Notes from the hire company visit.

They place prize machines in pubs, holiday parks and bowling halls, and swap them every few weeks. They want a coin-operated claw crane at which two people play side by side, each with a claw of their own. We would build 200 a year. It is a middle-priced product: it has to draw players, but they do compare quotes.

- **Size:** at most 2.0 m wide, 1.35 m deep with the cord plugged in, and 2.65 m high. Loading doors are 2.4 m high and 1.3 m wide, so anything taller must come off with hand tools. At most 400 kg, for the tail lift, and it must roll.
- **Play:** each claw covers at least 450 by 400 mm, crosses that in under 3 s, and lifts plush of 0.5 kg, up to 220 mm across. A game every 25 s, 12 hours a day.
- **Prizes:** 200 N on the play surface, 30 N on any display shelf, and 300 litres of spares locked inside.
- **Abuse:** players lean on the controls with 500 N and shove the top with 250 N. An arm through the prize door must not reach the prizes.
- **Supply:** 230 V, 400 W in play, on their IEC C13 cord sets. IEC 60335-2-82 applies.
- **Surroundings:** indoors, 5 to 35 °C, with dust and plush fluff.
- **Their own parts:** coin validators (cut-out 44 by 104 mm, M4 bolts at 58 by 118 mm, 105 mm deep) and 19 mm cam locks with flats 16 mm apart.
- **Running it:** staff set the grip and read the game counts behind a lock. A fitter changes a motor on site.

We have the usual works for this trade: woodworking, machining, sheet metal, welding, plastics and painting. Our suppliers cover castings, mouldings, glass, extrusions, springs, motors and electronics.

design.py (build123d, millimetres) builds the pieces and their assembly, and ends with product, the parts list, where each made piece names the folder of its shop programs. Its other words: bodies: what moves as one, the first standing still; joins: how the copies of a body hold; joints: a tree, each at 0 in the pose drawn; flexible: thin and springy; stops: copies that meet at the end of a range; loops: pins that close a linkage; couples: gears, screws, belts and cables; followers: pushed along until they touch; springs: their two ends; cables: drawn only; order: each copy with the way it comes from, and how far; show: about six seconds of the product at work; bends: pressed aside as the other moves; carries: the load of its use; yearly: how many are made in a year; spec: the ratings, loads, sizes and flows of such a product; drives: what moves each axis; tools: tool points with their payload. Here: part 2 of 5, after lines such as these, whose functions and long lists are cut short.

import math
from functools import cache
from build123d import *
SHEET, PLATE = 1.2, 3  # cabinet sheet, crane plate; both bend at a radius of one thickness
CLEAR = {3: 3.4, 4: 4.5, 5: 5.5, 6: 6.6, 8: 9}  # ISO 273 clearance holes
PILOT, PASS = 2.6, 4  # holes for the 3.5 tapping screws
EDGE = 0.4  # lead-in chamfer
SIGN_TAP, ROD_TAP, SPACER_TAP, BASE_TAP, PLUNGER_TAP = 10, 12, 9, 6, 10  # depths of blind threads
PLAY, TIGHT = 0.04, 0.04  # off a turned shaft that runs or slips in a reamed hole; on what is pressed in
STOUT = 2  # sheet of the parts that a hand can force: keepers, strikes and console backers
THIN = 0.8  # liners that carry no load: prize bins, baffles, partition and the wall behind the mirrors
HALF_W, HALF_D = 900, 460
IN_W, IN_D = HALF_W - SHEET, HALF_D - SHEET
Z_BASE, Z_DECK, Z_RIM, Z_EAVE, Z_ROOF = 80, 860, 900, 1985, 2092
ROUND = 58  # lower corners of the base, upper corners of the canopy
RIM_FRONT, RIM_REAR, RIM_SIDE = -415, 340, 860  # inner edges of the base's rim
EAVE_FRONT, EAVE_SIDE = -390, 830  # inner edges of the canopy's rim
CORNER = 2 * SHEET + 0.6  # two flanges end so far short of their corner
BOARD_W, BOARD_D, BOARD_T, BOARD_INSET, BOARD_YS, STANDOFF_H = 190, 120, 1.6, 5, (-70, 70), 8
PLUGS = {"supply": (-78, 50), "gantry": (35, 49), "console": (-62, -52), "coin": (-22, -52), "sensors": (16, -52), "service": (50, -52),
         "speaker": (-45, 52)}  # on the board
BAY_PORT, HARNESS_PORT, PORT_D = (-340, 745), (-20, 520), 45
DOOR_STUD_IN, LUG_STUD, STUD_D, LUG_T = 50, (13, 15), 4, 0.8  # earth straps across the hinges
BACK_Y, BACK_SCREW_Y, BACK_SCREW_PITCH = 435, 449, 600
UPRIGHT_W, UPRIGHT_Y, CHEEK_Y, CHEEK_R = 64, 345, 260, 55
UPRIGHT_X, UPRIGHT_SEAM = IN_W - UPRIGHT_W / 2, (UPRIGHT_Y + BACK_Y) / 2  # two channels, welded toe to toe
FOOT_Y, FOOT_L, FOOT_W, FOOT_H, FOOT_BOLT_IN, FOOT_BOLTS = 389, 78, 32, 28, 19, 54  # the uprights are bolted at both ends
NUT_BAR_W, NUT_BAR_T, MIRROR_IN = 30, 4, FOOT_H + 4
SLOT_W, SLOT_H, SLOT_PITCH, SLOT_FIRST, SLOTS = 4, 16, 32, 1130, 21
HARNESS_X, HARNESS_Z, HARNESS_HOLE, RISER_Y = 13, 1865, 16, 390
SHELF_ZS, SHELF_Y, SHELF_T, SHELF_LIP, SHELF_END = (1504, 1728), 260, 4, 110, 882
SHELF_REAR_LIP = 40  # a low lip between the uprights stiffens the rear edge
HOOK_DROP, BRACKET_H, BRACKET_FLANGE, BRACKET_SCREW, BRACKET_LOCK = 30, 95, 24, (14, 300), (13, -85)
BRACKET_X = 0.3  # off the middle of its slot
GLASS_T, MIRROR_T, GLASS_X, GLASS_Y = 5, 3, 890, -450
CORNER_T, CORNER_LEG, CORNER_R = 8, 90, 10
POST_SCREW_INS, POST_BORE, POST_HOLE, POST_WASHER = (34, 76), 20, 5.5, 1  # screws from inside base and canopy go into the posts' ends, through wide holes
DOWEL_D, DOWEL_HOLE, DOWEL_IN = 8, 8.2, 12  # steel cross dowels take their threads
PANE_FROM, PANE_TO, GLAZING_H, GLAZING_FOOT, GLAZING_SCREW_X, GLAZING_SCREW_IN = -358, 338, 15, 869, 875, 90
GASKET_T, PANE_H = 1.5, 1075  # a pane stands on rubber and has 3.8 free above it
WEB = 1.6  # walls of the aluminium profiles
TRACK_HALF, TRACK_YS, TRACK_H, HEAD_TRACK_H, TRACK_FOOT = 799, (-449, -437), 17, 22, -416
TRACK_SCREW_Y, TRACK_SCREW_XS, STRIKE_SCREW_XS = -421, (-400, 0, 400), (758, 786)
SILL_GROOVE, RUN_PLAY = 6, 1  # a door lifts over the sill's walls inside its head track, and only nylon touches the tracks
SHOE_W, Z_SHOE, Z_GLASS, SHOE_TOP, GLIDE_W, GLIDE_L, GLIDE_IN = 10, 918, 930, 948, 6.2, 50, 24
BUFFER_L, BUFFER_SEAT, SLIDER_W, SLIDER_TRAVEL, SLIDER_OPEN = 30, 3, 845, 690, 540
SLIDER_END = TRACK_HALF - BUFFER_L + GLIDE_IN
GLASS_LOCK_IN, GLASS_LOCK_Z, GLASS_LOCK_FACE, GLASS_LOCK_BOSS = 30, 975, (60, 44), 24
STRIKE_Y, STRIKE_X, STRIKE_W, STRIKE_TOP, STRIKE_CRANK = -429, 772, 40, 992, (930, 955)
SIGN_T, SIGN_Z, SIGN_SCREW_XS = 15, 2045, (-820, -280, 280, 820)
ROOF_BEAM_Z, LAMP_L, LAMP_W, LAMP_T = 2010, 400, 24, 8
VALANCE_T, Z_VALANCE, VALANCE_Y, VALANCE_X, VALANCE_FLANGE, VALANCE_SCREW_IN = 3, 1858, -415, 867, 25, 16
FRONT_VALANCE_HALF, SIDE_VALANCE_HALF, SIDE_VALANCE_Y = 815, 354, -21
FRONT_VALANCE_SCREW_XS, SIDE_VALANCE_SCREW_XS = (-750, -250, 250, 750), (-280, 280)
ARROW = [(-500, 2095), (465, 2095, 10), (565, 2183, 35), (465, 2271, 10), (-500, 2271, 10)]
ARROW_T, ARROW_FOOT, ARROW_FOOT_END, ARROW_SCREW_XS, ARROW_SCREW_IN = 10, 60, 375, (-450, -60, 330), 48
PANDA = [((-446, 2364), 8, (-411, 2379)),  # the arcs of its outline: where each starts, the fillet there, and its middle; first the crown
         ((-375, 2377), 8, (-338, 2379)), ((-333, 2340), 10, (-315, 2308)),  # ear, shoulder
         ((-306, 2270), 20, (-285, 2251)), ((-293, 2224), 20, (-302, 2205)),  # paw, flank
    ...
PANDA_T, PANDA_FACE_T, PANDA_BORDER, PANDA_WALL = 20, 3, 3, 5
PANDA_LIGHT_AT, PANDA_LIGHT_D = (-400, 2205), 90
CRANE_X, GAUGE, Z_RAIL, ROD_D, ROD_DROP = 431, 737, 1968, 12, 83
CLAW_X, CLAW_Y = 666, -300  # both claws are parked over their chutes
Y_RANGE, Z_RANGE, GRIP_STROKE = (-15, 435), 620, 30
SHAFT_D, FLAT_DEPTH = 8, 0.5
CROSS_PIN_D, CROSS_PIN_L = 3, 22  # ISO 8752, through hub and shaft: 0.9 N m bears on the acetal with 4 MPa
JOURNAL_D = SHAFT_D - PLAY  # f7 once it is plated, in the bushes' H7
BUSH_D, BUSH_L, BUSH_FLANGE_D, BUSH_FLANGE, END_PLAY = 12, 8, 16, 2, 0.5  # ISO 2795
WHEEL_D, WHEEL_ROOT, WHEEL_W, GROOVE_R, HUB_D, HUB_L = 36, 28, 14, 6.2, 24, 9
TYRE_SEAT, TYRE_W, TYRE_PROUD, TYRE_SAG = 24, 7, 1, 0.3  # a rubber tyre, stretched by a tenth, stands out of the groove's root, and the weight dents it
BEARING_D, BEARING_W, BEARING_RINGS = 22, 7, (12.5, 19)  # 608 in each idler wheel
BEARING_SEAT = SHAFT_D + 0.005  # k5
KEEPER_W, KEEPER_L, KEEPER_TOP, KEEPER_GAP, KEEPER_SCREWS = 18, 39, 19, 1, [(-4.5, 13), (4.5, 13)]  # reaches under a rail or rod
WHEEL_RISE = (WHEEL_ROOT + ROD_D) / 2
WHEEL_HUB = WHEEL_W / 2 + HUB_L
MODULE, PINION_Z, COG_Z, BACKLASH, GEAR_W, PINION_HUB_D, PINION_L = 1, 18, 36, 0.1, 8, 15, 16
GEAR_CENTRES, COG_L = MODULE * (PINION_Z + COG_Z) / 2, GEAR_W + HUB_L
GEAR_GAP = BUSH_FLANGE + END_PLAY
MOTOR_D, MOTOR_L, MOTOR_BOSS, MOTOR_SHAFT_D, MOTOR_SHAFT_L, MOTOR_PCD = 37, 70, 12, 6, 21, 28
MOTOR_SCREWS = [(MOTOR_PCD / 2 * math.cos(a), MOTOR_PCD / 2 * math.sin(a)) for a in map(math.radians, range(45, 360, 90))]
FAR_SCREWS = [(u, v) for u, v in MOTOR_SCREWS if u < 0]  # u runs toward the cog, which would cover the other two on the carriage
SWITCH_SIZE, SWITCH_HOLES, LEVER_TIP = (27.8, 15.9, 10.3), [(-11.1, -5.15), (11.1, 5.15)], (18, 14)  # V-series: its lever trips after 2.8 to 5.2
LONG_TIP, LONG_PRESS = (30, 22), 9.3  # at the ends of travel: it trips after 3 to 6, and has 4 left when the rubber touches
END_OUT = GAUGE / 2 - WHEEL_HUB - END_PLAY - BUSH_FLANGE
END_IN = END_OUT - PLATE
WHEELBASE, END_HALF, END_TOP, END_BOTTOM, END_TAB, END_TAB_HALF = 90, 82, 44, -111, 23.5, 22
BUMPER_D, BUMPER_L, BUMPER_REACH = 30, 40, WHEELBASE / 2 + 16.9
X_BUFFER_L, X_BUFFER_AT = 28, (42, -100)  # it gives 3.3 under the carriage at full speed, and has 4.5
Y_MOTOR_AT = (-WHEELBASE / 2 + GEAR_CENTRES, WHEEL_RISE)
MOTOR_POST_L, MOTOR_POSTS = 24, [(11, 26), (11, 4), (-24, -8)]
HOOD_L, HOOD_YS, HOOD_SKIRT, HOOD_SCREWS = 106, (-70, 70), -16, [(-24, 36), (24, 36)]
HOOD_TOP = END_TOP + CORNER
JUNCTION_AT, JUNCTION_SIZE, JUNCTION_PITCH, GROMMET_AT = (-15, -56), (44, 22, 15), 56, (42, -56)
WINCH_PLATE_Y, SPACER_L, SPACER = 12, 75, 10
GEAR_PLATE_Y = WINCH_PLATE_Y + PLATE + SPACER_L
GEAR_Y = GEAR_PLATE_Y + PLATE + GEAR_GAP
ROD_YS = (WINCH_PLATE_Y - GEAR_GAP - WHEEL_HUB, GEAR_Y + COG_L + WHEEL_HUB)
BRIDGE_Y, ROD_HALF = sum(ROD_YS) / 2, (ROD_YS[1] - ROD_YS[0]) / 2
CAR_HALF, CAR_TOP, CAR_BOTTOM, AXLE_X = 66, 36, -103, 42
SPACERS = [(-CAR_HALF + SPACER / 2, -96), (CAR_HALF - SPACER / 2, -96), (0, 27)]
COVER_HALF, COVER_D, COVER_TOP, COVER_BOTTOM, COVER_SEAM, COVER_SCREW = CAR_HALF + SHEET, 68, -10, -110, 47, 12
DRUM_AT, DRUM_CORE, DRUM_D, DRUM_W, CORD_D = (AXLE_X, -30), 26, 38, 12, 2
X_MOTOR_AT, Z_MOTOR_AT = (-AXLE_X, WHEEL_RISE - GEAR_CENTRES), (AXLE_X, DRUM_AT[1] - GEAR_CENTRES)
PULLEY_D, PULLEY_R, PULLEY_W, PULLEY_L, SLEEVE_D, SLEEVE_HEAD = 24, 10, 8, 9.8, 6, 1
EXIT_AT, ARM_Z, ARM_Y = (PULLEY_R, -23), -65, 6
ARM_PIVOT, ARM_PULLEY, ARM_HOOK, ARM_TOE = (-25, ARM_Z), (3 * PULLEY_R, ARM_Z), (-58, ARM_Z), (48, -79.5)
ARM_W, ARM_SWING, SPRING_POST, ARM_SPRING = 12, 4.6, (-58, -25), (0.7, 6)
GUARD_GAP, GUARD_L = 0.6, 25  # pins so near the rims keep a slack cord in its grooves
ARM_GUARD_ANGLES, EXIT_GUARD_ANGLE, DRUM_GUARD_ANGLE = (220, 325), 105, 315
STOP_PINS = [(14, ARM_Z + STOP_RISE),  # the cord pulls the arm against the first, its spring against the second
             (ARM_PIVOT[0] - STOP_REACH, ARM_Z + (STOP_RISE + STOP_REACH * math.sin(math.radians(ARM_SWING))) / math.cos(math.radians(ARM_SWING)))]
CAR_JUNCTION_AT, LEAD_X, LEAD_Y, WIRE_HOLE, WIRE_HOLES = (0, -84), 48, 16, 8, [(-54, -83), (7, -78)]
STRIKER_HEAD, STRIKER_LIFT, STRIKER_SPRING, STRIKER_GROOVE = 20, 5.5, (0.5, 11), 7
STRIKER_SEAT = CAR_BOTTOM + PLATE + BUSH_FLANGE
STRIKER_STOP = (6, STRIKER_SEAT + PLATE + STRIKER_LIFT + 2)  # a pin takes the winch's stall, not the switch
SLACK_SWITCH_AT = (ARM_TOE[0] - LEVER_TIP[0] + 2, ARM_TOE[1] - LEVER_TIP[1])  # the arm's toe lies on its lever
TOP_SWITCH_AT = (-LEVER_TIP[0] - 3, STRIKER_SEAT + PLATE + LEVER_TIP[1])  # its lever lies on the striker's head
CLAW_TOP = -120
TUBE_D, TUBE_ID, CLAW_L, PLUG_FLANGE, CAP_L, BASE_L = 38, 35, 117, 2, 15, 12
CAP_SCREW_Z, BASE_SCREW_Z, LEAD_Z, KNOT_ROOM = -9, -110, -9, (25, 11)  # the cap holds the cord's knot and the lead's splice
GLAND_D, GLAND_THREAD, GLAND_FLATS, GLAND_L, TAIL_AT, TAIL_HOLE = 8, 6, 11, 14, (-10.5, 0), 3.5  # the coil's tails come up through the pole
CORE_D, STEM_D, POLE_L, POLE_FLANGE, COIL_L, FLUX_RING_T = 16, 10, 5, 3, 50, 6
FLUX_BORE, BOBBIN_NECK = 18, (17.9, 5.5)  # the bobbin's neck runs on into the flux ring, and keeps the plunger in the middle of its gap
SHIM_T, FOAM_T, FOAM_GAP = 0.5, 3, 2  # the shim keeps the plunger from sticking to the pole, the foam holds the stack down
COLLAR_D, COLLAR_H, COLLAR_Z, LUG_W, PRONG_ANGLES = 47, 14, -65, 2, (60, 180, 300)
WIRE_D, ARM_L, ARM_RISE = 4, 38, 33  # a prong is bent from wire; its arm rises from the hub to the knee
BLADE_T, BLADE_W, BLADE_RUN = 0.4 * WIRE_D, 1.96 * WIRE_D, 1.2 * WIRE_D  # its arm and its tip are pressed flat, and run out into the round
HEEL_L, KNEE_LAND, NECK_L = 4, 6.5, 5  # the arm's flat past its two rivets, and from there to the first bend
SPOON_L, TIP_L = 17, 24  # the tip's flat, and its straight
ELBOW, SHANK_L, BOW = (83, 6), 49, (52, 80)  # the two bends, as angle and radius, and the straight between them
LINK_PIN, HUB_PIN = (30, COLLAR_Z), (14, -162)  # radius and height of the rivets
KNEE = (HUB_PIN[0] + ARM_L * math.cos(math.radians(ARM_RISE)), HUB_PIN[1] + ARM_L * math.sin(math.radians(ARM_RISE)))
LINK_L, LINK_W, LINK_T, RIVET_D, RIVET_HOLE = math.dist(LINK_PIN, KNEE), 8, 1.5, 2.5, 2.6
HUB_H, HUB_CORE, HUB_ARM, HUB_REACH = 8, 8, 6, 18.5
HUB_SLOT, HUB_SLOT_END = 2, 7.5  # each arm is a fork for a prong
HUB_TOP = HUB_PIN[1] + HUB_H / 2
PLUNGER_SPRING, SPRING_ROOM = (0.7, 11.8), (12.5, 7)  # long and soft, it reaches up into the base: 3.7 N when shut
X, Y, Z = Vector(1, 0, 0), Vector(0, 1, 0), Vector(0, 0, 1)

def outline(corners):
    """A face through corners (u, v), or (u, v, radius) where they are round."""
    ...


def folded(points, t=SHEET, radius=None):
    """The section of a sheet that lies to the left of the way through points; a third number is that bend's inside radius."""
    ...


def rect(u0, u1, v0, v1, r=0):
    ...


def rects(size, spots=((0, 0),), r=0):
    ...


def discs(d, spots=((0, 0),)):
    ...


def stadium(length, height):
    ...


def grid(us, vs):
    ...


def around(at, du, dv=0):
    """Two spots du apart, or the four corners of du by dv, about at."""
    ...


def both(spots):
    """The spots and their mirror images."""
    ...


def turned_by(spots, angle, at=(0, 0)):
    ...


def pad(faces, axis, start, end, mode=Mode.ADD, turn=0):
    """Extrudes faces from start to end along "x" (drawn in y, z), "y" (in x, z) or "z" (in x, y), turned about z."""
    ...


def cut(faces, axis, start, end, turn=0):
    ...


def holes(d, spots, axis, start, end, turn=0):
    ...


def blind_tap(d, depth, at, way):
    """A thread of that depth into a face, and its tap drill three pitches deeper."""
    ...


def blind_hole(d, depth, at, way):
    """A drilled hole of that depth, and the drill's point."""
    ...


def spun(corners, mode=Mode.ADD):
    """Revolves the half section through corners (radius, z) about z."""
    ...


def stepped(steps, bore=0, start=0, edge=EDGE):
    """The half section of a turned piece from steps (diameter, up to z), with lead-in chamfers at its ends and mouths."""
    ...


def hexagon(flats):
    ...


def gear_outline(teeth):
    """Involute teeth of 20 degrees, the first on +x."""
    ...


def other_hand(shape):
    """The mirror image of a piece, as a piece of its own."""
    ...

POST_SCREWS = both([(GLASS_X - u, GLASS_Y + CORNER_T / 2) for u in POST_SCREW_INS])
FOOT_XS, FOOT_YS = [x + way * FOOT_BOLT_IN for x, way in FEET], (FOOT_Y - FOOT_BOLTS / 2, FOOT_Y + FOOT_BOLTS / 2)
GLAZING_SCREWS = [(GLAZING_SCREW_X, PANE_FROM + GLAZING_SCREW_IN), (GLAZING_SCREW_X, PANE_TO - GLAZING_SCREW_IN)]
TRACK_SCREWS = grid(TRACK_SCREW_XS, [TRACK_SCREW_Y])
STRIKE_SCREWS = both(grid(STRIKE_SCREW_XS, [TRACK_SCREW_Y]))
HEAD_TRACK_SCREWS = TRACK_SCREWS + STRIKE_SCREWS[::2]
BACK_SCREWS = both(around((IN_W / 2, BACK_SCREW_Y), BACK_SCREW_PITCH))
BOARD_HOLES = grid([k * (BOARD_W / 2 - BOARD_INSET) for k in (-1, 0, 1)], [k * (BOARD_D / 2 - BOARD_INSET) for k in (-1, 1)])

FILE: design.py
# ================================================================ showcase

@cache
def make_back_wall():
    with BuildPart() as part:
        pad(folded([(HALF_D, Z_EAVE), (BACK_Y, Z_EAVE), (BACK_Y, Z_RIM), (HALF_D, Z_RIM)], THIN), "x", -IN_W / 2, IN_W / 2)
        holes(PASS, around((0, BACK_SCREW_Y), BACK_SCREW_PITCH), "z", Z_RIM, Z_EAVE)
    return part.part


@cache
def make_upright():
    with BuildPart() as part:
        half = UPRIGHT_W / 2
        pad(folded([(-half, UPRIGHT_SEAM), (-half, UPRIGHT_Y), (half, UPRIGHT_Y), (half, UPRIGHT_SEAM)]), "z", Z_RIM, Z_EAVE)
        cut(rects((SLOT_W, SLOT_H), [(0, SLOT_FIRST + k * SLOT_PITCH) for k in range(SLOTS)]), "y", UPRIGHT_Y, UPRIGHT_Y + SHEET)
        holes(HARNESS_HOLE, both([(HARNESS_X, HARNESS_Z)]), "y", UPRIGHT_Y, UPRIGHT_Y + SHEET)
        holes(PILOT, both([(BRACKET_X + BRACKET_LOCK[0], z + BRACKET_LOCK[1]) for z in SHELF_ZS]), "y", UPRIGHT_Y, UPRIGHT_Y + SHEET)
    return part.part


@cache
def make_upright_back():
    with BuildPart() as part:
        half = UPRIGHT_W / 2
        pad(folded([(half, UPRIGHT_SEAM), (half, BACK_Y), (-half, BACK_Y), (-half, UPRIGHT_SEAM)]), "z", Z_RIM, Z_EAVE)
    return part.part


@cache
def make_upright_foot():
    """About the upright's side; it points to +x."""
    with BuildPart() as part:
        pad(folded([(0, FOOT_H), (0, 0), (FOOT_W, 0)], PLATE), "y", -FOOT_L / 2, FOOT_L / 2)
        holes(CLEAR[6] + 1, [(FOOT_BOLT_IN, y - FOOT_Y) for y in FOOT_YS], "z", 0, PLATE)  # wide, for the weldments' scatter
    return part.part


@cache
def make_nut_bar():
    """Backs a rear rim from its bar to the wall."""
    with BuildPart() as part:
        pad(rect(-NUT_BAR_W / 2, NUT_BAR_W / 2, RIM_REAR + CORNER, HALF_D - CORNER, 2), "z", 0, NUT_BAR_T)
        holes(6, grid([0], FOOT_YS), "z", 0, NUT_BAR_T)
    return part.part


@cache
def make_cheek():
    with BuildPart() as part:
        horn = CHEEK_Y - CHEEK_R - 5
        pad(outline([(CHEEK_Y, Z_RIM), (HALF_D, Z_RIM), (HALF_D, Z_EAVE), (horn, Z_EAVE), (horn, Z_EAVE - 4), (CHEEK_Y, Z_EAVE - 4, CHEEK_R)]), "x", -SHEET / 2, SHEET / 2)
    return part.part


@cache
def make_right_bracket():
    """About the top of its blade; two hooks drop into the upright's slots, a screw locks it, and its flanges turn to +x."""
    with BuildPart() as part:
        tip, web, back = SHELF_Y + 12, UPRIGHT_Y + SHEET + 0.3, UPRIGHT_Y + 9
        relief, tab = UPRIGHT_Y - 4 * SHEET, 2 * BRACKET_LOCK[1] + BRACKET_H
        hooks = [corner for z in (-HOOK_DROP - SLOT_PITCH, -HOOK_DROP)
                 for corner in ((UPRIGHT_Y, z), (web, z), (web, z - 5), (back, z - 5, 2), (back, z + 9, 2), (UPRIGHT_Y, z + 9))]
        pad(outline([(tip, -2 * SHEET), (tip, -16), (UPRIGHT_Y - 16, -24, 45), (UPRIGHT_Y - 12, -BRACKET_H), (relief, -BRACKET_H),
                     (relief, tab + 2), (UPRIGHT_Y, tab + 2), *hooks, (UPRIGHT_Y, -2 * SHEET)]), "x", 0, SHEET)
        pad(folded([(BRACKET_FLANGE, UPRIGHT_Y), (0, UPRIGHT_Y), (0, relief - 1)]), "z", -BRACKET_H, tab)
        holes(PASS, [BRACKET_LOCK], "y", UPRIGHT_Y - SHEET, UPRIGHT_Y)
        pad(folded([(BRACKET_FLANGE, 0), (0, 0), (0, -10)]), "y", tip, UPRIGHT_Y)
        holes(PILOT, [BRACKET_SCREW], "z", -SHEET, 0)
    return part.part


@cache
def make_left_bracket():
    return other_hand(make_right_bracket())


SHELF_SCREWS = [(BRACKET_X + BRACKET_SCREW[0], BRACKET_SCREW[1]), (UPRIGHT_X - BRACKET_X - BRACKET_SCREW[0], BRACKET_SCREW[1])]


@cache
def make_right_shelf():
    with BuildPart() as part:
        rear = BACK_Y - MIRROR_T - 2
        pad(folded([(SHELF_Y, SHELF_LIP), (SHELF_Y, 0), (rear, 0), (rear, SHELF_REAR_LIP)], SHELF_T), "x", 0.5, SHELF_END)
        cut([rect(x - UPRIGHT_W / 2 - 2, x + UPRIGHT_W / 2 + 2, UPRIGHT_Y - 2, BACK_Y, 2) for x in (0, UPRIGHT_X)], "z", 0, SHELF_REAR_LIP)
        holes(PASS + 1, SHELF_SCREWS, "z", 0, SHELF_T)
    return part.part


@cache
def make_left_shelf():
    return other_hand(make_right_shelf())


POST_BORES = [((-u, CORNER_T / 2, z), way) for u in POST_SCREW_INS for z, way in ((Z_RIM, Z), (Z_EAVE, -Z))]


@cache
def make_corner_post():
    """About its outer corner; the legs run to -x and +y."""
    with BuildPart() as part:
        pad(folded([(-CORNER_LEG, 0), (0, 0), (0, CORNER_LEG)], CORNER_T, CORNER_R), "z", Z_RIM, Z_EAVE)
        holes(DOWEL_HOLE, grid([-u for u in POST_SCREW_INS], (Z_RIM + DOWEL_IN, Z_EAVE - DOWEL_IN)), "y", 0, CORNER_T)
        for at, way in POST_BORES:
            blind_hole(CLEAR[4], POST_BORE, at, way)
    return part.part


def comb(walls, height, foot):
    """The section of an extrusion: walls (from, to) that stand on a web, which runs on to foot."""
    corners = [(walls[0][0], 0), (foot, 0), (foot, WEB)]
    for start, end in walls[::-1]:
        corners += [(end, WEB), (end, height), (start, height), (start, WEB)]
    return corners[:-1]


def groove_walls(centres, width):
    return [wall for c in centres for wall in ((c - width / 2 - WEB, c - width / 2), (c + width / 2, c + width / 2 + WEB))]


TRACK_PITCH = TRACK_YS[1] - TRACK_YS[0]
TRACK_WALLS = [(y - WEB / 2, y + WEB / 2) for y in (TRACK_YS[0] + k * TRACK_PITCH / 2 for k in (-1, 1, 3))]
GROOVE_W, SILL_BED = TRACK_PITCH - WEB, TRACK_H - SILL_GROOVE
(_, SILL_FRONT), (MID_FROM, MID_TO), (SILL_REAR, SILL_BACK) = TRACK_WALLS
TRACK_SECTION = [(SILL_FRONT - WEB, 0), (SILL_FRONT, 0), (SILL_FRONT, SILL_BED - WEB), (SILL_REAR, SILL_BED - WEB), (SILL_REAR, 0), (TRACK_FOOT, 0), (TRACK_FOOT, WEB),
                 (SILL_BACK, WEB), (SILL_BACK, TRACK_H), (SILL_REAR, TRACK_H), (SILL_REAR, SILL_BED), (MID_TO, SILL_BED), (MID_TO, TRACK_H), (MID_FROM, TRACK_H),
                 (MID_FROM, SILL_BED), (SILL_FRONT, SILL_BED), (SILL_FRONT, TRACK_H), (SILL_FRONT - WEB, TRACK_H)]
HEAD_TRACK_SECTION = [(y, -z) for y, z in comb(TRACK_WALLS, HEAD_TRACK_H, TRACK_FOOT)]
GLAZING_SECTION = comb(groove_walls([0], GLASS_T + 2 * GASKET_T), GLAZING_H, GLASS_X - GLASS_T / 2 - GLAZING_FOOT)
SHOE_SECTION = [(s * y, z) for s in (1, -1) for y, z in [(GLIDE_W / 2, Z_GLASS - WEB), (GLIDE_W / 2, Z_SHOE), (SHOE_W / 2, Z_SHOE), (SHOE_W / 2, SHOE_TOP),
                                                         (GLASS_T / 2 + 0.2, SHOE_TOP), (GLASS_T / 2 + 0.2, Z_GLASS)][::s]]
PANE_L = PANE_TO - PANE_FROM
BUFFER_XS = (TRACK_HALF - BUFFER_L / 2, SLIDER_END - SLIDER_W - SLIDER_TRAVEL + GLIDE_IN - BUFFER_L / 2)  # shut and open, for the right door
BUFFER_SPOTS = {s: grid([s * x for x in BUFFER_XS], [y]) for s, y in zip((1, -1), TRACK_YS)}


@cache
def make_sill_track():
    with BuildPart() as part:
        pad(outline(TRACK_SECTION), "x", -TRACK_HALF, TRACK_HALF)
        holes(PASS, TRACK_SCREWS + STRIKE_SCREWS, "z", 0, WEB)
        holes(PILOT, BUFFER_SPOTS[1] + BUFFER_SPOTS[-1], "z", SILL_BED - WEB, SILL_BED)
    return part.part


@cache
def make_head_track():
    with BuildPart() as part:
        pad(outline(HEAD_TRACK_SECTION), "x", -TRACK_HALF, TRACK_HALF)
        holes(PASS, HEAD_TRACK_SCREWS, "z", -WEB, 0)
    return part.part


@cache
def make_glazing_channel():
    with BuildPart() as part:
        pad(outline(GLAZING_SECTION), "x", -PANE_L / 2, PANE_L / 2)
        holes(PASS, around((0, GLASS_X - GLASS_T / 2 - GLAZING_SCREW_X), PANE_L - 2 * GLAZING_SCREW_IN), "z", 0, WEB)
    return part.part


@cache
def make_door_shoe():
    with BuildPart() as part:
        pad(outline(SHOE_SECTION), "x", -SLIDER_W / 2, SLIDER_W / 2)
    return part.part


def strike(leg):
    """leg: its corners from the top down to the foot's bend."""
    foot, half, face = Z_RIM + WEB, STRIKE_W / 2, leg[0][0]
    pad(folded([*leg, (STRIKE_Y, foot), (TRACK_FOOT, foot)], STOUT), "x", -half, half)
    pad(outline([(-half, foot), (half, foot), (half, STRIKE_TOP, 12), (-half, STRIKE_TOP, 12)]), "y", face, 0, Mode.INTERSECT)
    cut(rects((28, 12), [(0, GLASS_LOCK_Z)], 4), "y", face, face + STOUT)  # for the lock's bolt
    holes(PASS, [(x - STRIKE_X, TRACK_SCREW_Y) for x in STRIKE_SCREW_XS], "z", foot, foot + STOUT)


@cache
def make_left_strike():
    with BuildPart() as part:
        strike([(STRIKE_Y, STRIKE_TOP)])
    return part.part


@cache
def make_right_strike():
    """Cranked across the rear track, to the lock of the front door."""
    with BuildPart() as part:
        face = STRIKE_Y - TRACK_PITCH
        strike([(face, STRIKE_TOP), (face, STRIKE_CRANK[1]), (STRIKE_Y, STRIKE_CRANK[0])])
    return part.part


# ================================================================ canopy and marquee

RAIL_XS = [s * CRANE_X + k * GAUGE / 2 for s in (-1, 1) for k in (-1, 1)]
RAIL_FROM = CLAW_Y + BRIDGE_Y + Y_RANGE[0] - BUMPER_REACH - BUMPER_L
RAIL_TO = CLAW_Y + BRIDGE_Y + Y_RANGE[1] + BUMPER_REACH + BUMPER_L
FRONT_VALANCE_SCREWS = grid(FRONT_VALANCE_SCREW_XS, [VALANCE_Y + VALANCE_SCREW_IN])
SIDE_VALANCE_SCREWS = grid([VALANCE_X - VALANCE_SCREW_IN], [SIDE_VALANCE_Y + u for u in SIDE_VALANCE_SCREW_XS])
ARROW_Y = -HALF_D + ARROW_T
ARROW_SCREWS = grid(ARROW_SCREW_XS, [ARROW_Y + ARROW_SCREW_IN])
SIGN_LAMP_XS = (-550, 0, 550)
ROOF_PORT = (150, ARROW_Y + ARROW_FOOT + 20)


def canopy_outline():
    return outline([(-HALF_W, Z_EAVE), (HALF_W, Z_EAVE), (HALF_W, Z_ROOF, ROUND), (-HALF_W, Z_ROOF, ROUND)])


@cache
def make_roof():
    with BuildPart() as part:
        half = [(EAVE_SIDE, Z_EAVE), (HALF_W, Z_EAVE), (HALF_W, Z_ROOF, ROUND - SHEET)]
        pad(folded(half + [(-x, *rest) for x, *rest in half[::-1]]), "y", -IN_D, IN_D)
        relief, eave = Z_EAVE + 3 * SHEET, ("z", Z_EAVE, Z_EAVE + SHEET)
        cut([rect(-IN_D, EAVE_FRONT - 3, Z_EAVE, relief), rect(RIM_REAR - 1, IN_D, Z_EAVE, relief)], "x", -HALF_W, HALF_W)
        holes(PILOT, both(GLAZING_SCREWS + SIDE_VALANCE_SCREWS), *eave)
        holes(PILOT, ARROW_SCREWS, "z", Z_ROOF - SHEET, Z_ROOF)
        holes(HARNESS_HOLE, [ROOF_PORT], "z", Z_ROOF - SHEET, Z_ROOF)
    return part.part


@cache
def make_canopy_front():
    with BuildPart() as part:
        pad(folded([(-HALF_D, Z_ROOF), (-HALF_D, Z_EAVE), (EAVE_FRONT, Z_EAVE)]), "x", -HALF_W, HALF_W)
        pad(canopy_outline(), "y", -HALF_D, 0, Mode.INTERSECT)
        eave = ("z", Z_EAVE, Z_EAVE + SHEET)
        cut([rect(-HALF_W, -EAVE_SIDE + 1, EAVE_FRONT - 4, EAVE_FRONT), rect(EAVE_SIDE - 1, HALF_W, EAVE_FRONT - 4, EAVE_FRONT)], *eave)
        holes(PILOT, HEAD_TRACK_SCREWS + FRONT_VALANCE_SCREWS, *eave)
        holes(POST_HOLE, POST_SCREWS, *eave)
        cut(rects((LAMP_L + 40, 50), grid(SIGN_LAMP_XS, [SIGN_Z]), 10), "y", -HALF_D, -IN_D)  # light for the sign
        cut([Pos(x, SIGN_Z) * stadium(8, CLEAR[4]) for x in SIGN_SCREW_XS], "y", -HALF_D, -IN_D)  # the acrylic grows 1 mm each way when warm
    return part.part


@cache
def make_canopy_rear():
    with BuildPart() as part:
        pad(folded([(RIM_REAR, Z_EAVE), (HALF_D, Z_EAVE), (HALF_D, Z_ROOF)]), "x", -HALF_W, HALF_W)
        pad(canopy_outline(), "y", 0, HALF_D, Mode.INTERSECT)
        holes(CLEAR[6], grid(FOOT_XS, FOOT_YS), "z", Z_EAVE, Z_EAVE + SHEET)
        holes(PILOT, BACK_SCREWS, "z", Z_EAVE, Z_EAVE + SHEET)
        holes(PORT_D, [(0, RISER_Y)], "z", Z_EAVE, Z_EAVE + SHEET)
        cut(rects((90, 5), grid((-600, -300, 300, 600), (2025, 2040, 2055)), 2), "y", IN_D, HALF_D)  # vents
    return part.part


@cache
def make_rail_hanger():
    with BuildPart() as part:
        top = ROOF_BEAM_Z - Z_RAIL + 8
        pad(outline([(-16, -16, 15), (16, -16, 15), (16, top), (-16, top)]), "y", 0, PLATE)
        holes(CLEAR[6], [(0, 0)], "y", 0, PLATE)
    return part.part


@cache
def make_sign():
    with BuildPart() as part:
        pad(canopy_outline(), "y", -SIGN_T, 0)
        for x in SIGN_SCREW_XS:
            blind_tap(4, SIGN_TAP, (x, 0, SIGN_Z), -Y)
    return part.part


def valance(half, screws):
    """About the middle of its upper outer edge; the flange turns to +y."""
    pad(folded([(VALANCE_FLANGE, 0), (0, 0), (0, Z_VALANCE - Z_EAVE)], VALANCE_T), "x", -half, half)
    holes(PASS + 1, grid(screws, [VALANCE_SCREW_IN]), "z", -VALANCE_T, 0)


@cache
def make_front_valance():
    with BuildPart() as part:
        valance(FRONT_VALANCE_HALF, FRONT_VALANCE_SCREW_XS)
    return part.part


@cache
def make_side_valance():
    with BuildPart() as part:
        valance(SIDE_VALANCE_HALF, SIDE_VALANCE_SCREW_XS)
    return part.part


@cache
def make_marquee_back():
    with BuildPart() as part:
        pad(outline(ARROW), "y", ARROW_Y, ARROW_Y + SHEET)
        pad(folded([(ARROW_Y, Z_ROOF + 20), (ARROW_Y, Z_ROOF), (ARROW_Y + ARROW_FOOT, Z_ROOF)]), "x", ARROW[0][0], ARROW_FOOT_END)
        cut(rect(ARROW_FOOT_END, ARROW_FOOT_END + 3, Z_ROOF, Z_ROOF + 6), "y", ARROW_Y, ARROW_Y + SHEET)  # bend relief
        cut(rects((300, 110), [(-130, 2185), (220, 2185)], 15) + discs(PANDA_LIGHT_D, [PANDA_LIGHT_AT]), "y", ARROW_Y, ARROW_Y + SHEET)  # light
        holes(PASS, ARROW_SCREWS, "z", Z_ROOF, Z_ROOF + SHEET)
    return part.part


def panda_outline(inset=0):
    with BuildSketch(mode=Mode.PRIVATE) as sketch:
        with BuildLine():
            for (start, _, middle), (end, _, _) in zip(PANDA, PANDA[1:] + PANDA[:1]):
                ThreePointArc(start, middle, end)
        make_face()
        for corner, radius, _ in PANDA:
            fillet(sketch.vertices().sort_by_distance(corner)[0], radius)
    figure, arcs = sketch.face(), []
    for edge in figure.edges():
        side = Z.cross(edge % 0.5)
        inward = inset if figure.is_inside(edge @ 0.5 + side) else -inset
        arcs.append(Edge.make_three_point_arc(*(edge @ u + Z.cross(edge % u) * inward for u in (0, 0.5, 1))))
    return Face(Wire(arcs))


@cache
def make_marquee_face():
    """The arrow, which runs on behind the panda and closes its light box."""
    with BuildPart() as part:
        pad(outline(ARROW), "y", -ARROW_T, 0)
        pad(panda_outline(), "y", -ARROW_T, 0)
    return part.part


@cache
def make_panda_rim():
    with BuildPart() as part:
        pad(panda_outline(), "y", -PANDA_T, 0)
        cut(panda_outline(PANDA_BORDER + PANDA_WALL), "y", -PANDA_T, 0)
    return part.part


@cache
def make_panda_face():
    with BuildPart() as part:
        pad(panda_outline(PANDA_BORDER), "y", -PANDA_FACE_T, 0)
    return part.part


# ================================================================ crane: rods, shafts, wheels and gears, along z

def rod(length):
    spun(stepped([(ROD_D, length / 2)], start=-length / 2))
    for s in (-1, 1):
        blind_tap(6, ROD_TAP, (0, 0, s * length / 2), -s * Z)


@cache
def make_rail():
    with BuildPart() as part:
        rod(RAIL_TO - RAIL_FROM)
    return part.part


@cache
def make_bridge_rod():
    with BuildPart() as part:
        rod(2 * END_IN)
    return part.part


WHEEL_PIN = WHEEL_HUB - HUB_L / 2  # from a wheel's groove to its cross pin
COG_PIN = COG_L - HUB_L / 2
Y_COG_X = END_IN - MOTOR_POST_L + GEAR_GAP

DRUM_FLANGE = WINCH_PLATE_Y - GEAR_GAP - DRUM_W / 2
DRUM_PIN = -DRUM_W / 2 - DRUM_FLANGE - HUB_L / 2
STUB_SEAT, STUB_GROOVE = END_OUT - GAUGE / 2, BEARING_W / 2 + 0.05
STUB_END, STUB_WASHER = STUB_SEAT - PLATE + 0.2, 1.6
SHAFTS = {  # from, to, and the places of the cross pins
    "drive": (-(GAUGE + WHEEL_W) / 2, (GAUGE + WHEEL_W) / 2, (WHEEL_PIN - GAUGE / 2, Y_COG_X + COG_PIN, GAUGE / 2 - WHEEL_PIN)),
    "axle": (ROD_YS[0] - WHEEL_W / 2, ROD_YS[1] + WHEEL_W / 2, (ROD_YS[0] + WHEEL_PIN, GEAR_Y + COG_PIN, ROD_YS[1] - WHEEL_PIN)),
    "drum": (DRUM_PIN - HUB_L / 2 - 0.5, GEAR_Y + COG_L + 1, (DRUM_PIN, GEAR_Y + COG_PIN)),
}


def pin_holes(*zs):
    holes(CROSS_PIN_D, grid([0], zs), "x", -HUB_D, HUB_D)


def shaft(kind):
    start, end, pins = SHAFTS[kind]
    spun(stepped([(JOURNAL_D, end)], start=start))
    pin_holes(*pins)


@cache
def make_drive_shaft():
    with BuildPart() as part:
        shaft("drive")
    return part.part


@cache
def make_stub_axle():
    """About its wheel's groove; it stands fast in the end plate, and the wheel's bearing sits between its shoulder and a clip."""
    with BuildPart() as part:
        spun(stepped([(BUSH_D - PLAY, STUB_SEAT), (BUSH_FLANGE_D, STUB_SEAT + PLATE), (BEARING_RINGS[0] - 1, -BEARING_W / 2), (BEARING_SEAT, STUB_GROOVE),
                      (STRIKER_GROOVE, STUB_GROOVE + 0.95), (BEARING_SEAT, WHEEL_W / 2)], start=STUB_END))
        blind_tap(6, ROD_TAP, (0, 0, STUB_END), Z)
    return part.part


@cache
def make_axle():
    with BuildPart() as part:
        shaft("axle")
    return part.part


@cache
def make_drum_shaft():
    with BuildPart() as part:
        shaft("drum")
    return part.part


@cache
def make_wheel():
    """About its groove; the hub points to +z."""
    with BuildPart() as part:
        spun(stepped([(WHEEL_D, WHEEL_W / 2), (HUB_D, WHEEL_HUB)], SHAFT_D, -WHEEL_W / 2))
        Torus(WHEEL_ROOT / 2 - TYRE_PROUD + GROOVE_R, GROOVE_R, mode=Mode.SUBTRACT)
        spun([(r, s * TYRE_W / 2) for r, s in ((TYRE_SEAT / 2, -1), (WHEEL_D, -1), (WHEEL_D, 1), (TYRE_SEAT / 2, 1))], Mode.SUBTRACT)
        pin_holes(WHEEL_PIN)
    return part.part


IDLER_SEAT = BEARING_D - 2 * TIGHT  # acetal takes twice the press


@cache
def make_idler_wheel():
    """About its groove; the bearing goes in from +z."""
    with BuildPart() as part:
        half, seat, lip = WHEEL_W / 2, IDLER_SEAT / 2, BEARING_RINGS[1] / 2
        spun(stepped([(WHEEL_D, half)], 2 * lip, -half))
        spun([(0, -BEARING_W / 2), (seat, -BEARING_W / 2), (seat, half - EDGE), (seat + EDGE, half), (0, half)], Mode.SUBTRACT)
        Torus(WHEEL_ROOT / 2 + GROOVE_R, GROOVE_R, mode=Mode.SUBTRACT)
    return part.part


@cache
def make_keeper():
    """About its plate's face at the rod's height; it reaches to +y, and holds the wheels in their grooves, which are 4 deep."""
    with BuildPart() as part:
        low = -ROD_D / 2 - KEEPER_GAP - STOUT
        pad(folded([(0, KEEPER_TOP), (0, low), (KEEPER_L, low)], STOUT), "x", -KEEPER_W / 2, KEEPER_W / 2)
        holes(CLEAR[3], KEEPER_SCREWS, "y", 0, STOUT)
    return part.part


@cache
def make_cog_blank():
    with BuildPart() as part:
        spun(stepped([(MODULE * (COG_Z + 2), GEAR_W), (HUB_D, COG_L)], SHAFT_D))
    return part.part


@cache
def make_cog():
    with BuildPart() as part:
        add(make_cog_blank())
        pad(gear_outline(COG_Z), "z", 0, COG_L, Mode.INTERSECT)
        pin_holes(COG_PIN)
    return part.part


PINION_SCREW = (GEAR_W + PINION_L) / 2


@cache
def make_pinion_blank():
    with BuildPart() as part:
        spun(stepped([(MODULE * (PINION_Z + 2), GEAR_W), (PINION_HUB_D, PINION_L)], MOTOR_SHAFT_D))
    return part.part


@cache
def make_pinion():
    with BuildPart() as part:
        add(make_pinion_blank())
        pad(gear_outline(PINION_Z), "z", 0, PINION_L, Mode.INTERSECT)
        holes(3, [(0, PINION_SCREW)], "x", 0, PINION_HUB_D)
    return part.part


@cache
def make_axle_sleeve():
    with BuildPart() as part:
        spun(stepped([(14, COG_L)], SHAFT_D + 0.2))
    return part.part


# ================================================================ crane: bridge

Y_SWITCH_Y = BUMPER_REACH + LONG_PRESS - LONG_TIP[1]  # its body passes under the bumper
Y_SWITCH_SCREWS = [(s * (Y_SWITCH_Y + v), u - LONG_TIP[0]) for s in (-1, 1) for u, v in SWITCH_HOLES]
X_SWITCH_X = END_IN - X_BUFFER_L - LONG_PRESS + LONG_TIP[1]
X_SWITCH_SCREWS = turned_by(SWITCH_HOLES, 90, (X_SWITCH_X, 0))
JUNCTION_SCREWS = around(JUNCTION_AT, JUNCTION_PITCH)


@cache
def make_end_plate():
    """In place at the bridge's +x end; the other one is turned end for end. It takes the drive on either side."""
    with BuildPart() as part:
        through, edge = ("x", END_IN, END_OUT), END_BOTTOM + 2 * PLATE
        pad(outline([(-END_HALF, edge - PLATE, 6), (END_HALF, edge - PLATE, 6), (END_HALF, -60, 20), (62, END_TOP, 10), (-62, END_TOP, 10), (-END_HALF, -60, 20)]), *through)
        cut(rect(-END_TAB_HALF - PLATE, END_TAB_HALF + PLATE, END_BOTTOM, edge + PLATE, 1.4), *through)  # bend reliefs
        pad(folded([(END_IN - END_TAB, END_BOTTOM), (END_OUT, END_BOTTOM), (END_OUT, edge + 2 * PLATE)], PLATE), "y", -END_TAB_HALF, END_TAB_HALF)
        holes(BUSH_D, around((0, WHEEL_RISE), WHEELBASE), *through)
        holes(CLEAR[6], around((0, -ROD_DROP), 2 * ROD_HALF), *through)
        holes(CLEAR[4], [X_BUFFER_AT], *through)
        holes(3, both(MOTOR_POSTS) + KEEPER_SCREWS + HOOD_SCREWS + Y_SWITCH_SCREWS + JUNCTION_SCREWS, *through)
        holes(HARNESS_HOLE, [GROMMET_AT], *through)
        holes(3, X_SWITCH_SCREWS, "z", END_BOTTOM, END_BOTTOM + PLATE)
    return part.part


MOTOR_SEAT = MOTOR_BOSS + 0.2


def motor_holes(at, *through, screws=MOTOR_SCREWS):
    holes(MOTOR_SEAT, [at], *through)
    holes(CLEAR[3], turned_by(screws, 0, at), *through)


@cache
def make_motor_plate():
    with BuildPart() as part:
        pad(outline([(-39, -15, 8), (-14, -15, 8), (18, 0, 6), (18, HOOD_TOP - SHEET, 6), (-39, HOOD_TOP - SHEET, 6)]), "x", -PLATE, 0)
        motor_holes(Y_MOTOR_AT, "x", -PLATE, 0)
        holes(PASS, MOTOR_POSTS, "x", -PLATE, 0)  # wide, to set the gears' mesh
    return part.part


@cache
def make_motor_post():
    with BuildPart() as part:
        spun(stepped([(8, MOTOR_POST_L)], CLEAR[3]))
    return part.part


@cache
def make_motor_hood():
    with BuildPart() as part:
        top, back = HOOD_TOP, END_OUT - HOOD_L
        pad(folded([(HOOD_YS[1], HOOD_SKIRT), (HOOD_YS[1], top), (HOOD_YS[0], top), (HOOD_YS[0], HOOD_SKIRT)]), "x", back, END_IN - 1)
        pad(folded([(END_OUT + SHEET, 30), (END_OUT + SHEET, top), (back, top)]), "y", -31, 31)
        cut(outline([(back, HOOD_SKIRT), (back + 50, HOOD_SKIRT), (back, top - 22 - CORNER)]), "y", *HOOD_YS)
        holes(CLEAR[3], HOOD_SCREWS, "x", END_OUT, END_OUT + SHEET)
    return part.part


# ================================================================ crane: carriage and winch but for the covers

AXLES = around((0, WHEEL_RISE), 2 * AXLE_X)
SLACK_SWITCH_SCREWS = turned_by(SWITCH_HOLES, 0, SLACK_SWITCH_AT)
TOP_SWITCH_SCREWS = [(TOP_SWITCH_AT[0] + u, TOP_SWITCH_AT[1] - v) for u, v in SWITCH_HOLES]


def guard(at, rim, angle):
    return turned_by([(rim / 2 + GUARD_GAP + 2, 0)], angle, at)[0]


ARM_GUARDS = [guard(ARM_PULLEY, PULLEY_D, angle) for angle in ARM_GUARD_ANGLES]
PLATE_GUARDS = [guard(EXIT_AT, PULLEY_D, EXIT_GUARD_ANGLE), guard(DRUM_AT, DRUM_D, DRUM_GUARD_ANGLE)]  # the first is the keeper under the front rod too


def carriage_plate(y):
    through = ("y", y, y + PLATE)
    pad(outline([(-CAR_HALF, CAR_BOTTOM, 3), (CAR_HALF, CAR_BOTTOM, 3), (CAR_HALF, CAR_TOP, 14), (-CAR_HALF, CAR_TOP, 14)]), *through)
    holes(BUSH_D, AXLES + [DRUM_AT], *through)
    holes(CLEAR[4], SPACERS, *through)
    return through


@cache
def make_winch_plate():
    with BuildPart() as part:
        through = carriage_plate(WINCH_PLATE_Y)
        cut(rect(-15, 15, CAR_BOTTOM - PLATE, CAR_BOTTOM + 3 * PLATE, 1.4), *through)  # bend reliefs
        pad(folded([(-12, CAR_BOTTOM), (WINCH_PLATE_Y + PLATE, CAR_BOTTOM), (WINCH_PLATE_Y + PLATE, CAR_BOTTOM + 4 * PLATE)], PLATE), "x", -12, 12)
        holes(BUSH_D, [(0, 0)], "z", CAR_BOTTOM, CAR_BOTTOM + PLATE)
        holes(3, [EXIT_AT, ARM_PIVOT] + SLACK_SWITCH_SCREWS + TOP_SWITCH_SCREWS, *through)
        holes(4, STOP_PINS + PLATE_GUARDS + [STRIKER_STOP, SPRING_POST], *through)
        holes(WIRE_HOLE, WIRE_HOLES, *through)
    return part.part


@cache
def make_gear_plate():
    with BuildPart() as part:
        through = carriage_plate(GEAR_PLATE_Y)
        for at in (X_MOTOR_AT, Z_MOTOR_AT):
            motor_holes(at, *through, screws=[(v, u) for u, v in FAR_SCREWS])  # both cogs lie above their motors
        cut(rects((2 * (CAR_HALF - AXLE_X), MOTOR_SHAFT_D + 1), [(-CAR_HALF, X_MOTOR_AT[1])]), *through)  # the traverse motor comes out sideways
        holes(3, around(CAR_JUNCTION_AT, JUNCTION_PITCH) + KEEPER_SCREWS, *through)
    return part.part


COVER_SCREW_YS = (COVER_SEAM - COVER_SCREW, COVER_SEAM + COVER_SCREW)


@cache
def make_carriage_spacer():
    with BuildPart() as part:
        ends = (WINCH_PLATE_Y + PLATE, GEAR_PLATE_Y)
        pad(rects((SPACER, SPACER)), "y", *ends)
        blind_tap(4, SPACER_TAP, (0, ends[0], 0), Y)
        blind_tap(4, SPACER_TAP, (0, ends[1], 0), -Y)
        holes(4, grid(COVER_SCREW_YS, [0]), "x", -SPACER, SPACER)
    return part.part


@cache
def make_carriage_cover():
    """About the seam between the two covers; its face looks to -y."""
    with BuildPart() as part:
        face, seam = -COVER_D - 0.2, -0.2
        pad(folded([(-COVER_HALF, seam), (-COVER_HALF, face), (COVER_HALF, face), (COVER_HALF, seam)]), "z", COVER_BOTTOM + CORNER, COVER_TOP)
        pad(folded([(face, COVER_TOP), (face, COVER_BOTTOM), (seam, COVER_BOTTOM)]), "x", -COVER_HALF + CORNER, COVER_HALF - CORNER)
        cut(outline([(-10, -COVER_SEAM - 10, 9), (10, -COVER_SEAM - 10, 9), (10, 0), (-10, 0)]), "z", COVER_BOTTOM, COVER_BOTTOM + SHEET)
        holes(HARNESS_HOLE, both([(LEAD_X, -LEAD_Y)]), "z", COVER_BOTTOM, COVER_BOTTOM + SHEET)
        cut(rects((8, 2 * LEAD_Y), both([(LEAD_X, 0)])), "z", COVER_BOTTOM, COVER_BOTTOM + SHEET)  # the cover comes off its lead
        holes(CLEAR[4], [(-COVER_SCREW, SPACERS[0][1])], "x", -COVER_HALF, COVER_HALF)
    return part.part


@cache
def make_drum():
    """About the middle of its core; the hub points to -z."""
    with BuildPart() as part:
        half, flange = DRUM_W / 2, DRUM_W / 2 + DRUM_FLANGE
        spun(stepped([(HUB_D, -flange), (DRUM_D, -half), (DRUM_CORE, half), (DRUM_D, flange)], SHAFT_D, -flange - HUB_L))
        pin_holes(DRUM_PIN)
        holes(CORD_D + 0.5, [(0, DRUM_CORE / 2 + 2)], "z", -flange, 0)  # the cord is knotted behind it
    return part.part


@cache
def make_pulley():
    with BuildPart() as part:
        half, root, groove = PULLEY_W / 2, 2 * PULLEY_R - CORD_D, CORD_D * 0.75
        spun(stepped([(PULLEY_D, -groove), (root, groove), (PULLEY_D, half), (12, PULLEY_L - half)], SLEEVE_D, -half))
    return part.part


def pivot_sleeve(length):
    spun(stepped([(SLEEVE_D - 2 * PLAY, length), (9, length + SLEEVE_HEAD)], 3.2, edge=0.2))


@cache
def make_pulley_sleeve():
    with BuildPart() as part:
        pivot_sleeve(PULLEY_L + 0.2)
    return part.part


@cache
def make_arm_sleeve():
    with BuildPart() as part:
        pivot_sleeve(PLATE + 0.2)
    return part.part


@cache
def make_slack_arm():
    with BuildPart() as part:
        through, (toe_x, toe_z) = ("y", ARM_Y, ARM_Y + PLATE), ARM_TOE
        heel, low, top = ARM_HOOK[0] - ARM_W / 2, ARM_Z - ARM_W / 2, ARM_Z + ARM_W / 2
        (x0, z0), (x1, z1), land = *ARM_GUARDS, 4.5
        pad(outline([(heel, low, 5), (x0 - land, low, 2), (x0 - land, z0 - land, 4), (x0 + land, z0 - land, 4), (x1, z1 - land, 4), (toe_x - 4, z1 - land),
                     (toe_x - 3, toe_z, 1), (toe_x + 4, toe_z, 2), (toe_x + 4, top, 6), (heel, top, 5)]), *through)
        holes(SLEEVE_D, [ARM_PIVOT], *through)
        holes(3, [ARM_PULLEY], *through)
        holes(4, [ARM_HOOK] + ARM_GUARDS, *through)
    return part.part


STRIKER_CLIP = CLAW_TOP + 2


@cache
def make_striker():
    with BuildPart() as part:
        stem = SHAFT_D - PLAY
        spun(stepped([(stem, STRIKER_CLIP), (STRIKER_GROOVE, STRIKER_CLIP + 0.95), (stem, STRIKER_SEAT), (STRIKER_HEAD, STRIKER_SEAT + PLATE)], 3.5, CLAW_TOP))
    return part.part


def spring(wire, outer, length):
    pad(discs(outer), "z", 0, length)
    holes(outer - 2 * wire, [(0, 0)], "z", 0, length)


ARM_SPRING_L = SPRING_POST[1] - ARM_Z - 4
STRIKER_SPRING_L = STRIKER_SEAT - BUSH_L - STRIKER_CLIP - 0.9
PLUNGER_SPRING_L = SPRING_ROOM[1] - CLAW_L - HUB_TOP


@cache
def make_arm_spring():
    with BuildPart() as part:
        spring(*ARM_SPRING, ARM_SPRING_L)
    return part.part


@cache
def make_striker_spring():
    with BuildPart() as part:
        spring(*STRIKER_SPRING, STRIKER_SPRING_L)
    return part.part


@cache
def make_plunger_spring():
    with BuildPart() as part:
        spring(*PLUNGER_SPRING, PLUNGER_SPRING_L)
    return part.part


# ================================================================ claw

SPIGOT_D, Z_SEAT, POLE_TOP = TUBE_ID - 0.4, BASE_L - CLAW_L, -CAP_L - FOAM_GAP
COIL_TOP, Z_SHIM = POLE_TOP - POLE_FLANGE, POLE_TOP - POLE_L - SHIM_T
Z_COIL, CORE_TOP = COIL_TOP - COIL_L, Z_SHIM - GRIP_STROKE


@cache
def make_claw_tube():
    with BuildPart() as part:
        pad(discs(TUBE_D), "z", PLUG_FLANGE - CLAW_L, -PLUG_FLANGE)
        holes(TUBE_ID, [(0, 0)], "z", -CLAW_L, 0)
        holes(3.2, grid([0], (CAP_SCREW_Z, BASE_SCREW_Z)), "y", -TUBE_D, TUBE_D)
        holes(GLAND_D + 0.5, [(0, LEAD_Z)], "x", -TUBE_D, 0)
    return part.part


@cache
def make_claw_cap():
    with BuildPart() as part:
        spun(stepped([(SPIGOT_D, -PLUG_FLANGE), (TUBE_D, 0)], CORD_D + 0.5, -CAP_L))
        holes(KNOT_ROOM[0], [(0, 0)], "z", -CAP_L, KNOT_ROOM[1] - CAP_L)
        holes(3, [(0, CAP_SCREW_Z)], "y", -TUBE_D, TUBE_D)
        holes(GLAND_D, [(0, LEAD_Z)], "x", -TUBE_D, 0)
    return part.part


@cache
def make_claw_base():
    """Of brass: a steel seat would hold the plunger down when the coil is on."""
    with BuildPart() as part:
        spun(stepped([(TUBE_D, PLUG_FLANGE - CLAW_L), (SPIGOT_D, Z_SEAT)], STEM_D, -CLAW_L))
        holes(SPRING_ROOM[0], [(0, 0)], "z", -CLAW_L, SPRING_ROOM[1] - CLAW_L)
        for s in (-1, 1):
            blind_tap(3, BASE_TAP, (0, s * SPIGOT_D / 2, BASE_SCREW_Z), -s * Y)
    return part.part


@cache
def make_pole_piece():
    with BuildPart() as part:
        spun(stepped([(CORE_D, COIL_TOP), (SPIGOT_D, POLE_TOP)], start=POLE_TOP - POLE_L))
        holes(TAIL_HOLE, [TAIL_AT], "z", COIL_TOP, POLE_TOP)
    return part.part


@cache
def make_flux_ring():
    """Leads the flux from the tube back into the plunger's side."""
    with BuildPart() as part:
        spun(stepped([(SPIGOT_D, Z_COIL)], FLUX_BORE, Z_COIL - FLUX_RING_T))
    return part.part


@cache
def make_coil_spacer():
    with BuildPart() as part:
        spun(stepped([(SPIGOT_D, Z_COIL - FLUX_RING_T)], CORE_D + 1, Z_SEAT))
    return part.part


@cache
def make_plunger():
    with BuildPart() as part:
        spun(stepped([(STEM_D - 2 * PLAY, Z_SEAT), (CORE_D, CORE_TOP)], start=HUB_TOP))
        blind_tap(5, PLUNGER_TAP, (0, 0, HUB_TOP), Z)
    return part.part


def star(hub_r, arm_w, reach, root_r, tip_r):
    """A round hub with an arm toward each prong."""
    with BuildSketch() as sketch:
        Circle(hub_r)
        for angle in PRONG_ANGLES:
            Rectangle(reach, arm_w, angle, (Align.MIN, Align.CENTER))
        fillet([v for v in sketch.vertices() if abs(Vector(v).length - hub_r) < 1e-3 and abs(v.Y) > 1e-3], root_r)
        fillet([v for v in sketch.vertices() if Vector(v).length > reach], tip_r)
    return sketch.face()


@cache
def make_claw_collar():
    with BuildPart() as part:
        pad(star(COLLAR_D / 2, LUG_W, LINK_PIN[0] + LINK_W / 2, 2.6, 0.6), "z", -COLLAR_H / 2, COLLAR_H / 2)
        holes(TUBE_D + 0.1, [(0, 0)], "z", -COLLAR_H, COLLAR_H)
        for angle in PRONG_ANGLES:
            holes(RIVET_HOLE, [(LINK_PIN[0], 0)], "y", -LUG_W, LUG_W, angle)
        holes(3, [(0, 0)], "x", 0, COLLAR_D)
    return part.part


@cache
def make_hub_blank():
    with BuildPart() as part:
        pad(star(HUB_CORE, HUB_ARM, HUB_REACH, 2.6, 0.8), "z", -HUB_H / 2, HUB_H / 2)
        holes(CLEAR[5], [(0, 0)], "z", -HUB_H, HUB_H)
    return part.part


@cache
def make_claw_hub():
    with BuildPart() as part:
        add(make_hub_blank())
        for angle in PRONG_ANGLES:
            cut(Pos(HUB_REACH, 0) * stadium(2 * (HUB_REACH - HUB_SLOT_END), HUB_SLOT), "z", -HUB_H, HUB_H, angle)
            holes(RIVET_HOLE, [(HUB_PIN[0], 0)], "y", -HUB_ARM, HUB_ARM, angle)
    return part.part


ARM_FLAT, ARM_WAY = HEEL_L + ARM_L + KNEE_LAND, X.rotate(Axis.Y, -ARM_RISE)
ARM_FEED, PRONG_HEEL = ARM_FLAT + NECK_L, Vector(HUB_PIN[0], 0, HUB_PIN[1]) - ARM_WAY * HEEL_L


def pressed_end(at, way, across, length):
    """A flat from the wire's end at, along way and wide across, and its run-out; gives the round section behind it."""
    end = Plane(at, across, way)
    blade = [end.offset(u).location * rects((BLADE_W, BLADE_T))[0] for u in (0, length)]
    wire = end.offset(length + BLADE_RUN).location * discs(WIRE_D)[0]
    extrude(blade[0], amount=length, dir=way)
    loft([blade[1], wire], ruled=True)
    return wire


@cache
def make_prong():
    """In its plane through the claw's axis: the arm stands on edge, and the tip lies flat against the prize."""
    with BuildPart() as part:
        wire = pressed_end(PRONG_HEEL, ARM_WAY, ARM_WAY.cross(Y), ARM_FLAT)
        path, at, way = [], wire.center(), ARM_WAY
        for straight, (angle, radius) in ((NECK_L - BLADE_RUN, ELBOW), (SHANK_L, BOW)):
            start = at + way * straight
            centre = start + Y.cross(way) * radius
            middle, end = (centre + (start - centre).rotate(Axis.Y, a) for a in (angle / 2, angle))
            path += [Edge.make_line(at, start), Edge.make_three_point_arc(start, middle, end)]
            at, way = end, way.rotate(Axis.Y, angle)
        path.append(Edge.make_line(at, at + way * (TIP_L - SPOON_L - BLADE_RUN)))
        sweep(wire, Wire(path))
        pressed_end(at + way * TIP_L, -way, Y, SPOON_L)
        holes(RIVET_HOLE, [HUB_PIN, KNEE], "y", -WIRE_D, WIRE_D)
    return part.part


@cache
def make_claw_link():
    with BuildPart() as part:
        pad(Pos(LINK_L / 2, 0) * stadium(LINK_L + LINK_W, LINK_W), "z", -LINK_T / 2, LINK_T / 2)
        holes(RIVET_HOLE, [(0, 0), (LINK_L, 0)], "z", -LINK_T, LINK_T)
    return part.part


@cache
def make_controller_board():
    with BuildPart() as part:
        pad(rects((BOARD_W, BOARD_D)), "z", 0, BOARD_T)
        holes(3.2, BOARD_HOLES + around(PLUGS["gantry"], 47.04), "z", 0, BOARD_T)  # and the screws of the 25-pin D-sub
    return part.part


# ================================================================ bought parts

BUTTON_HEADS = {3: (5.7, 1.65), 4: (7.6, 2.2), 6: (10.5, 3.3)}  # across, high
CAP_HEADS = {3: (5.5, 3), 5: (8.5, 5)}
CLIP_SIZES = {5: (11, 0.7), 7: (14, 0.9)}  # outside, thick


def shank(d, length):
    return [(0, -length), (d / 2, -length), (d / 2, 0)]


@cache
def make_button_screw(d, length):
    with BuildPart() as part:
        head, high = BUTTON_HEADS[d]
        spun(shank(d, length) + [(head / 2, 0), (0.3 * head, high), (0, high)])
    return part.part


@cache
def make_cap_screw(d, length):
    with BuildPart() as part:
        head, high = CAP_HEADS[d]
        spun(shank(d, length) + [(head / 2, 0), (head / 2, high), (0, high)])
    return part.part


@cache
def make_caster_bolt():
    with BuildPart() as part:
        spun(shank(8, 16) + [(0, 0)])
        pad(hexagon(13), "z", 0, 5.3)
    return part.part


@cache
def make_set_screw(d, length):
    with BuildPart() as part:
        spun(shank(d, length) + [(0, 0)])
    return part.part


@cache
def make_tapping_screw(length):
    with BuildPart() as part:
        spun(shank(3.5, length) + [(3.3, 0), (2.5, 2.9), (0, 2.9)])
    return part.part


@cache
def make_nut(d, flats, high):
    with BuildPart() as part:
        pad(hexagon(flats), "z", 0, high)
        holes(d, [(0, 0)], "z", 0, high)
    return part.part


@cache
def make_nyloc_nut():
    with BuildPart() as part:
        add(make_nut(4, 7, 3.2))
        add(make_ring(4, 6.6, 5))
    return part.part


@cache
def make_cross_dowel():
    """About the middle of its thread, which runs along x."""
    with BuildPart() as part:
        pad(discs(DOWEL_D), "z", -CORNER_T / 2, CORNER_T / 2)
        holes(4, [(0, 0)], "x", -DOWEL_D, DOWEL_D)
        cut(rects((DOWEL_D, 1)), "z", CORNER_T / 2 - 1, CORNER_T / 2)  # a driver turns it into line
    return part.part


@cache
def make_clinch_stud(length):
    with BuildPart() as part:
        pad(discs(STUD_D), "z", 0, length)
    return part.part


@cache
def make_ring(bore, outside, high):
    """Washers, standoffs and sleeves."""
    with BuildPart() as part:
        pad(discs(outside), "z", 0, high)
        holes(bore, [(0, 0)], "z", 0, high)
    return part.part


@cache
def make_clip(groove):
    with BuildPart() as part:
        outside, thick = CLIP_SIZES[groove]
        add(make_ring(groove, outside, thick))
        cut(rect(0, outside, -0.41 * groove, 0.41 * groove), "z", 0, thick)
    return part.part
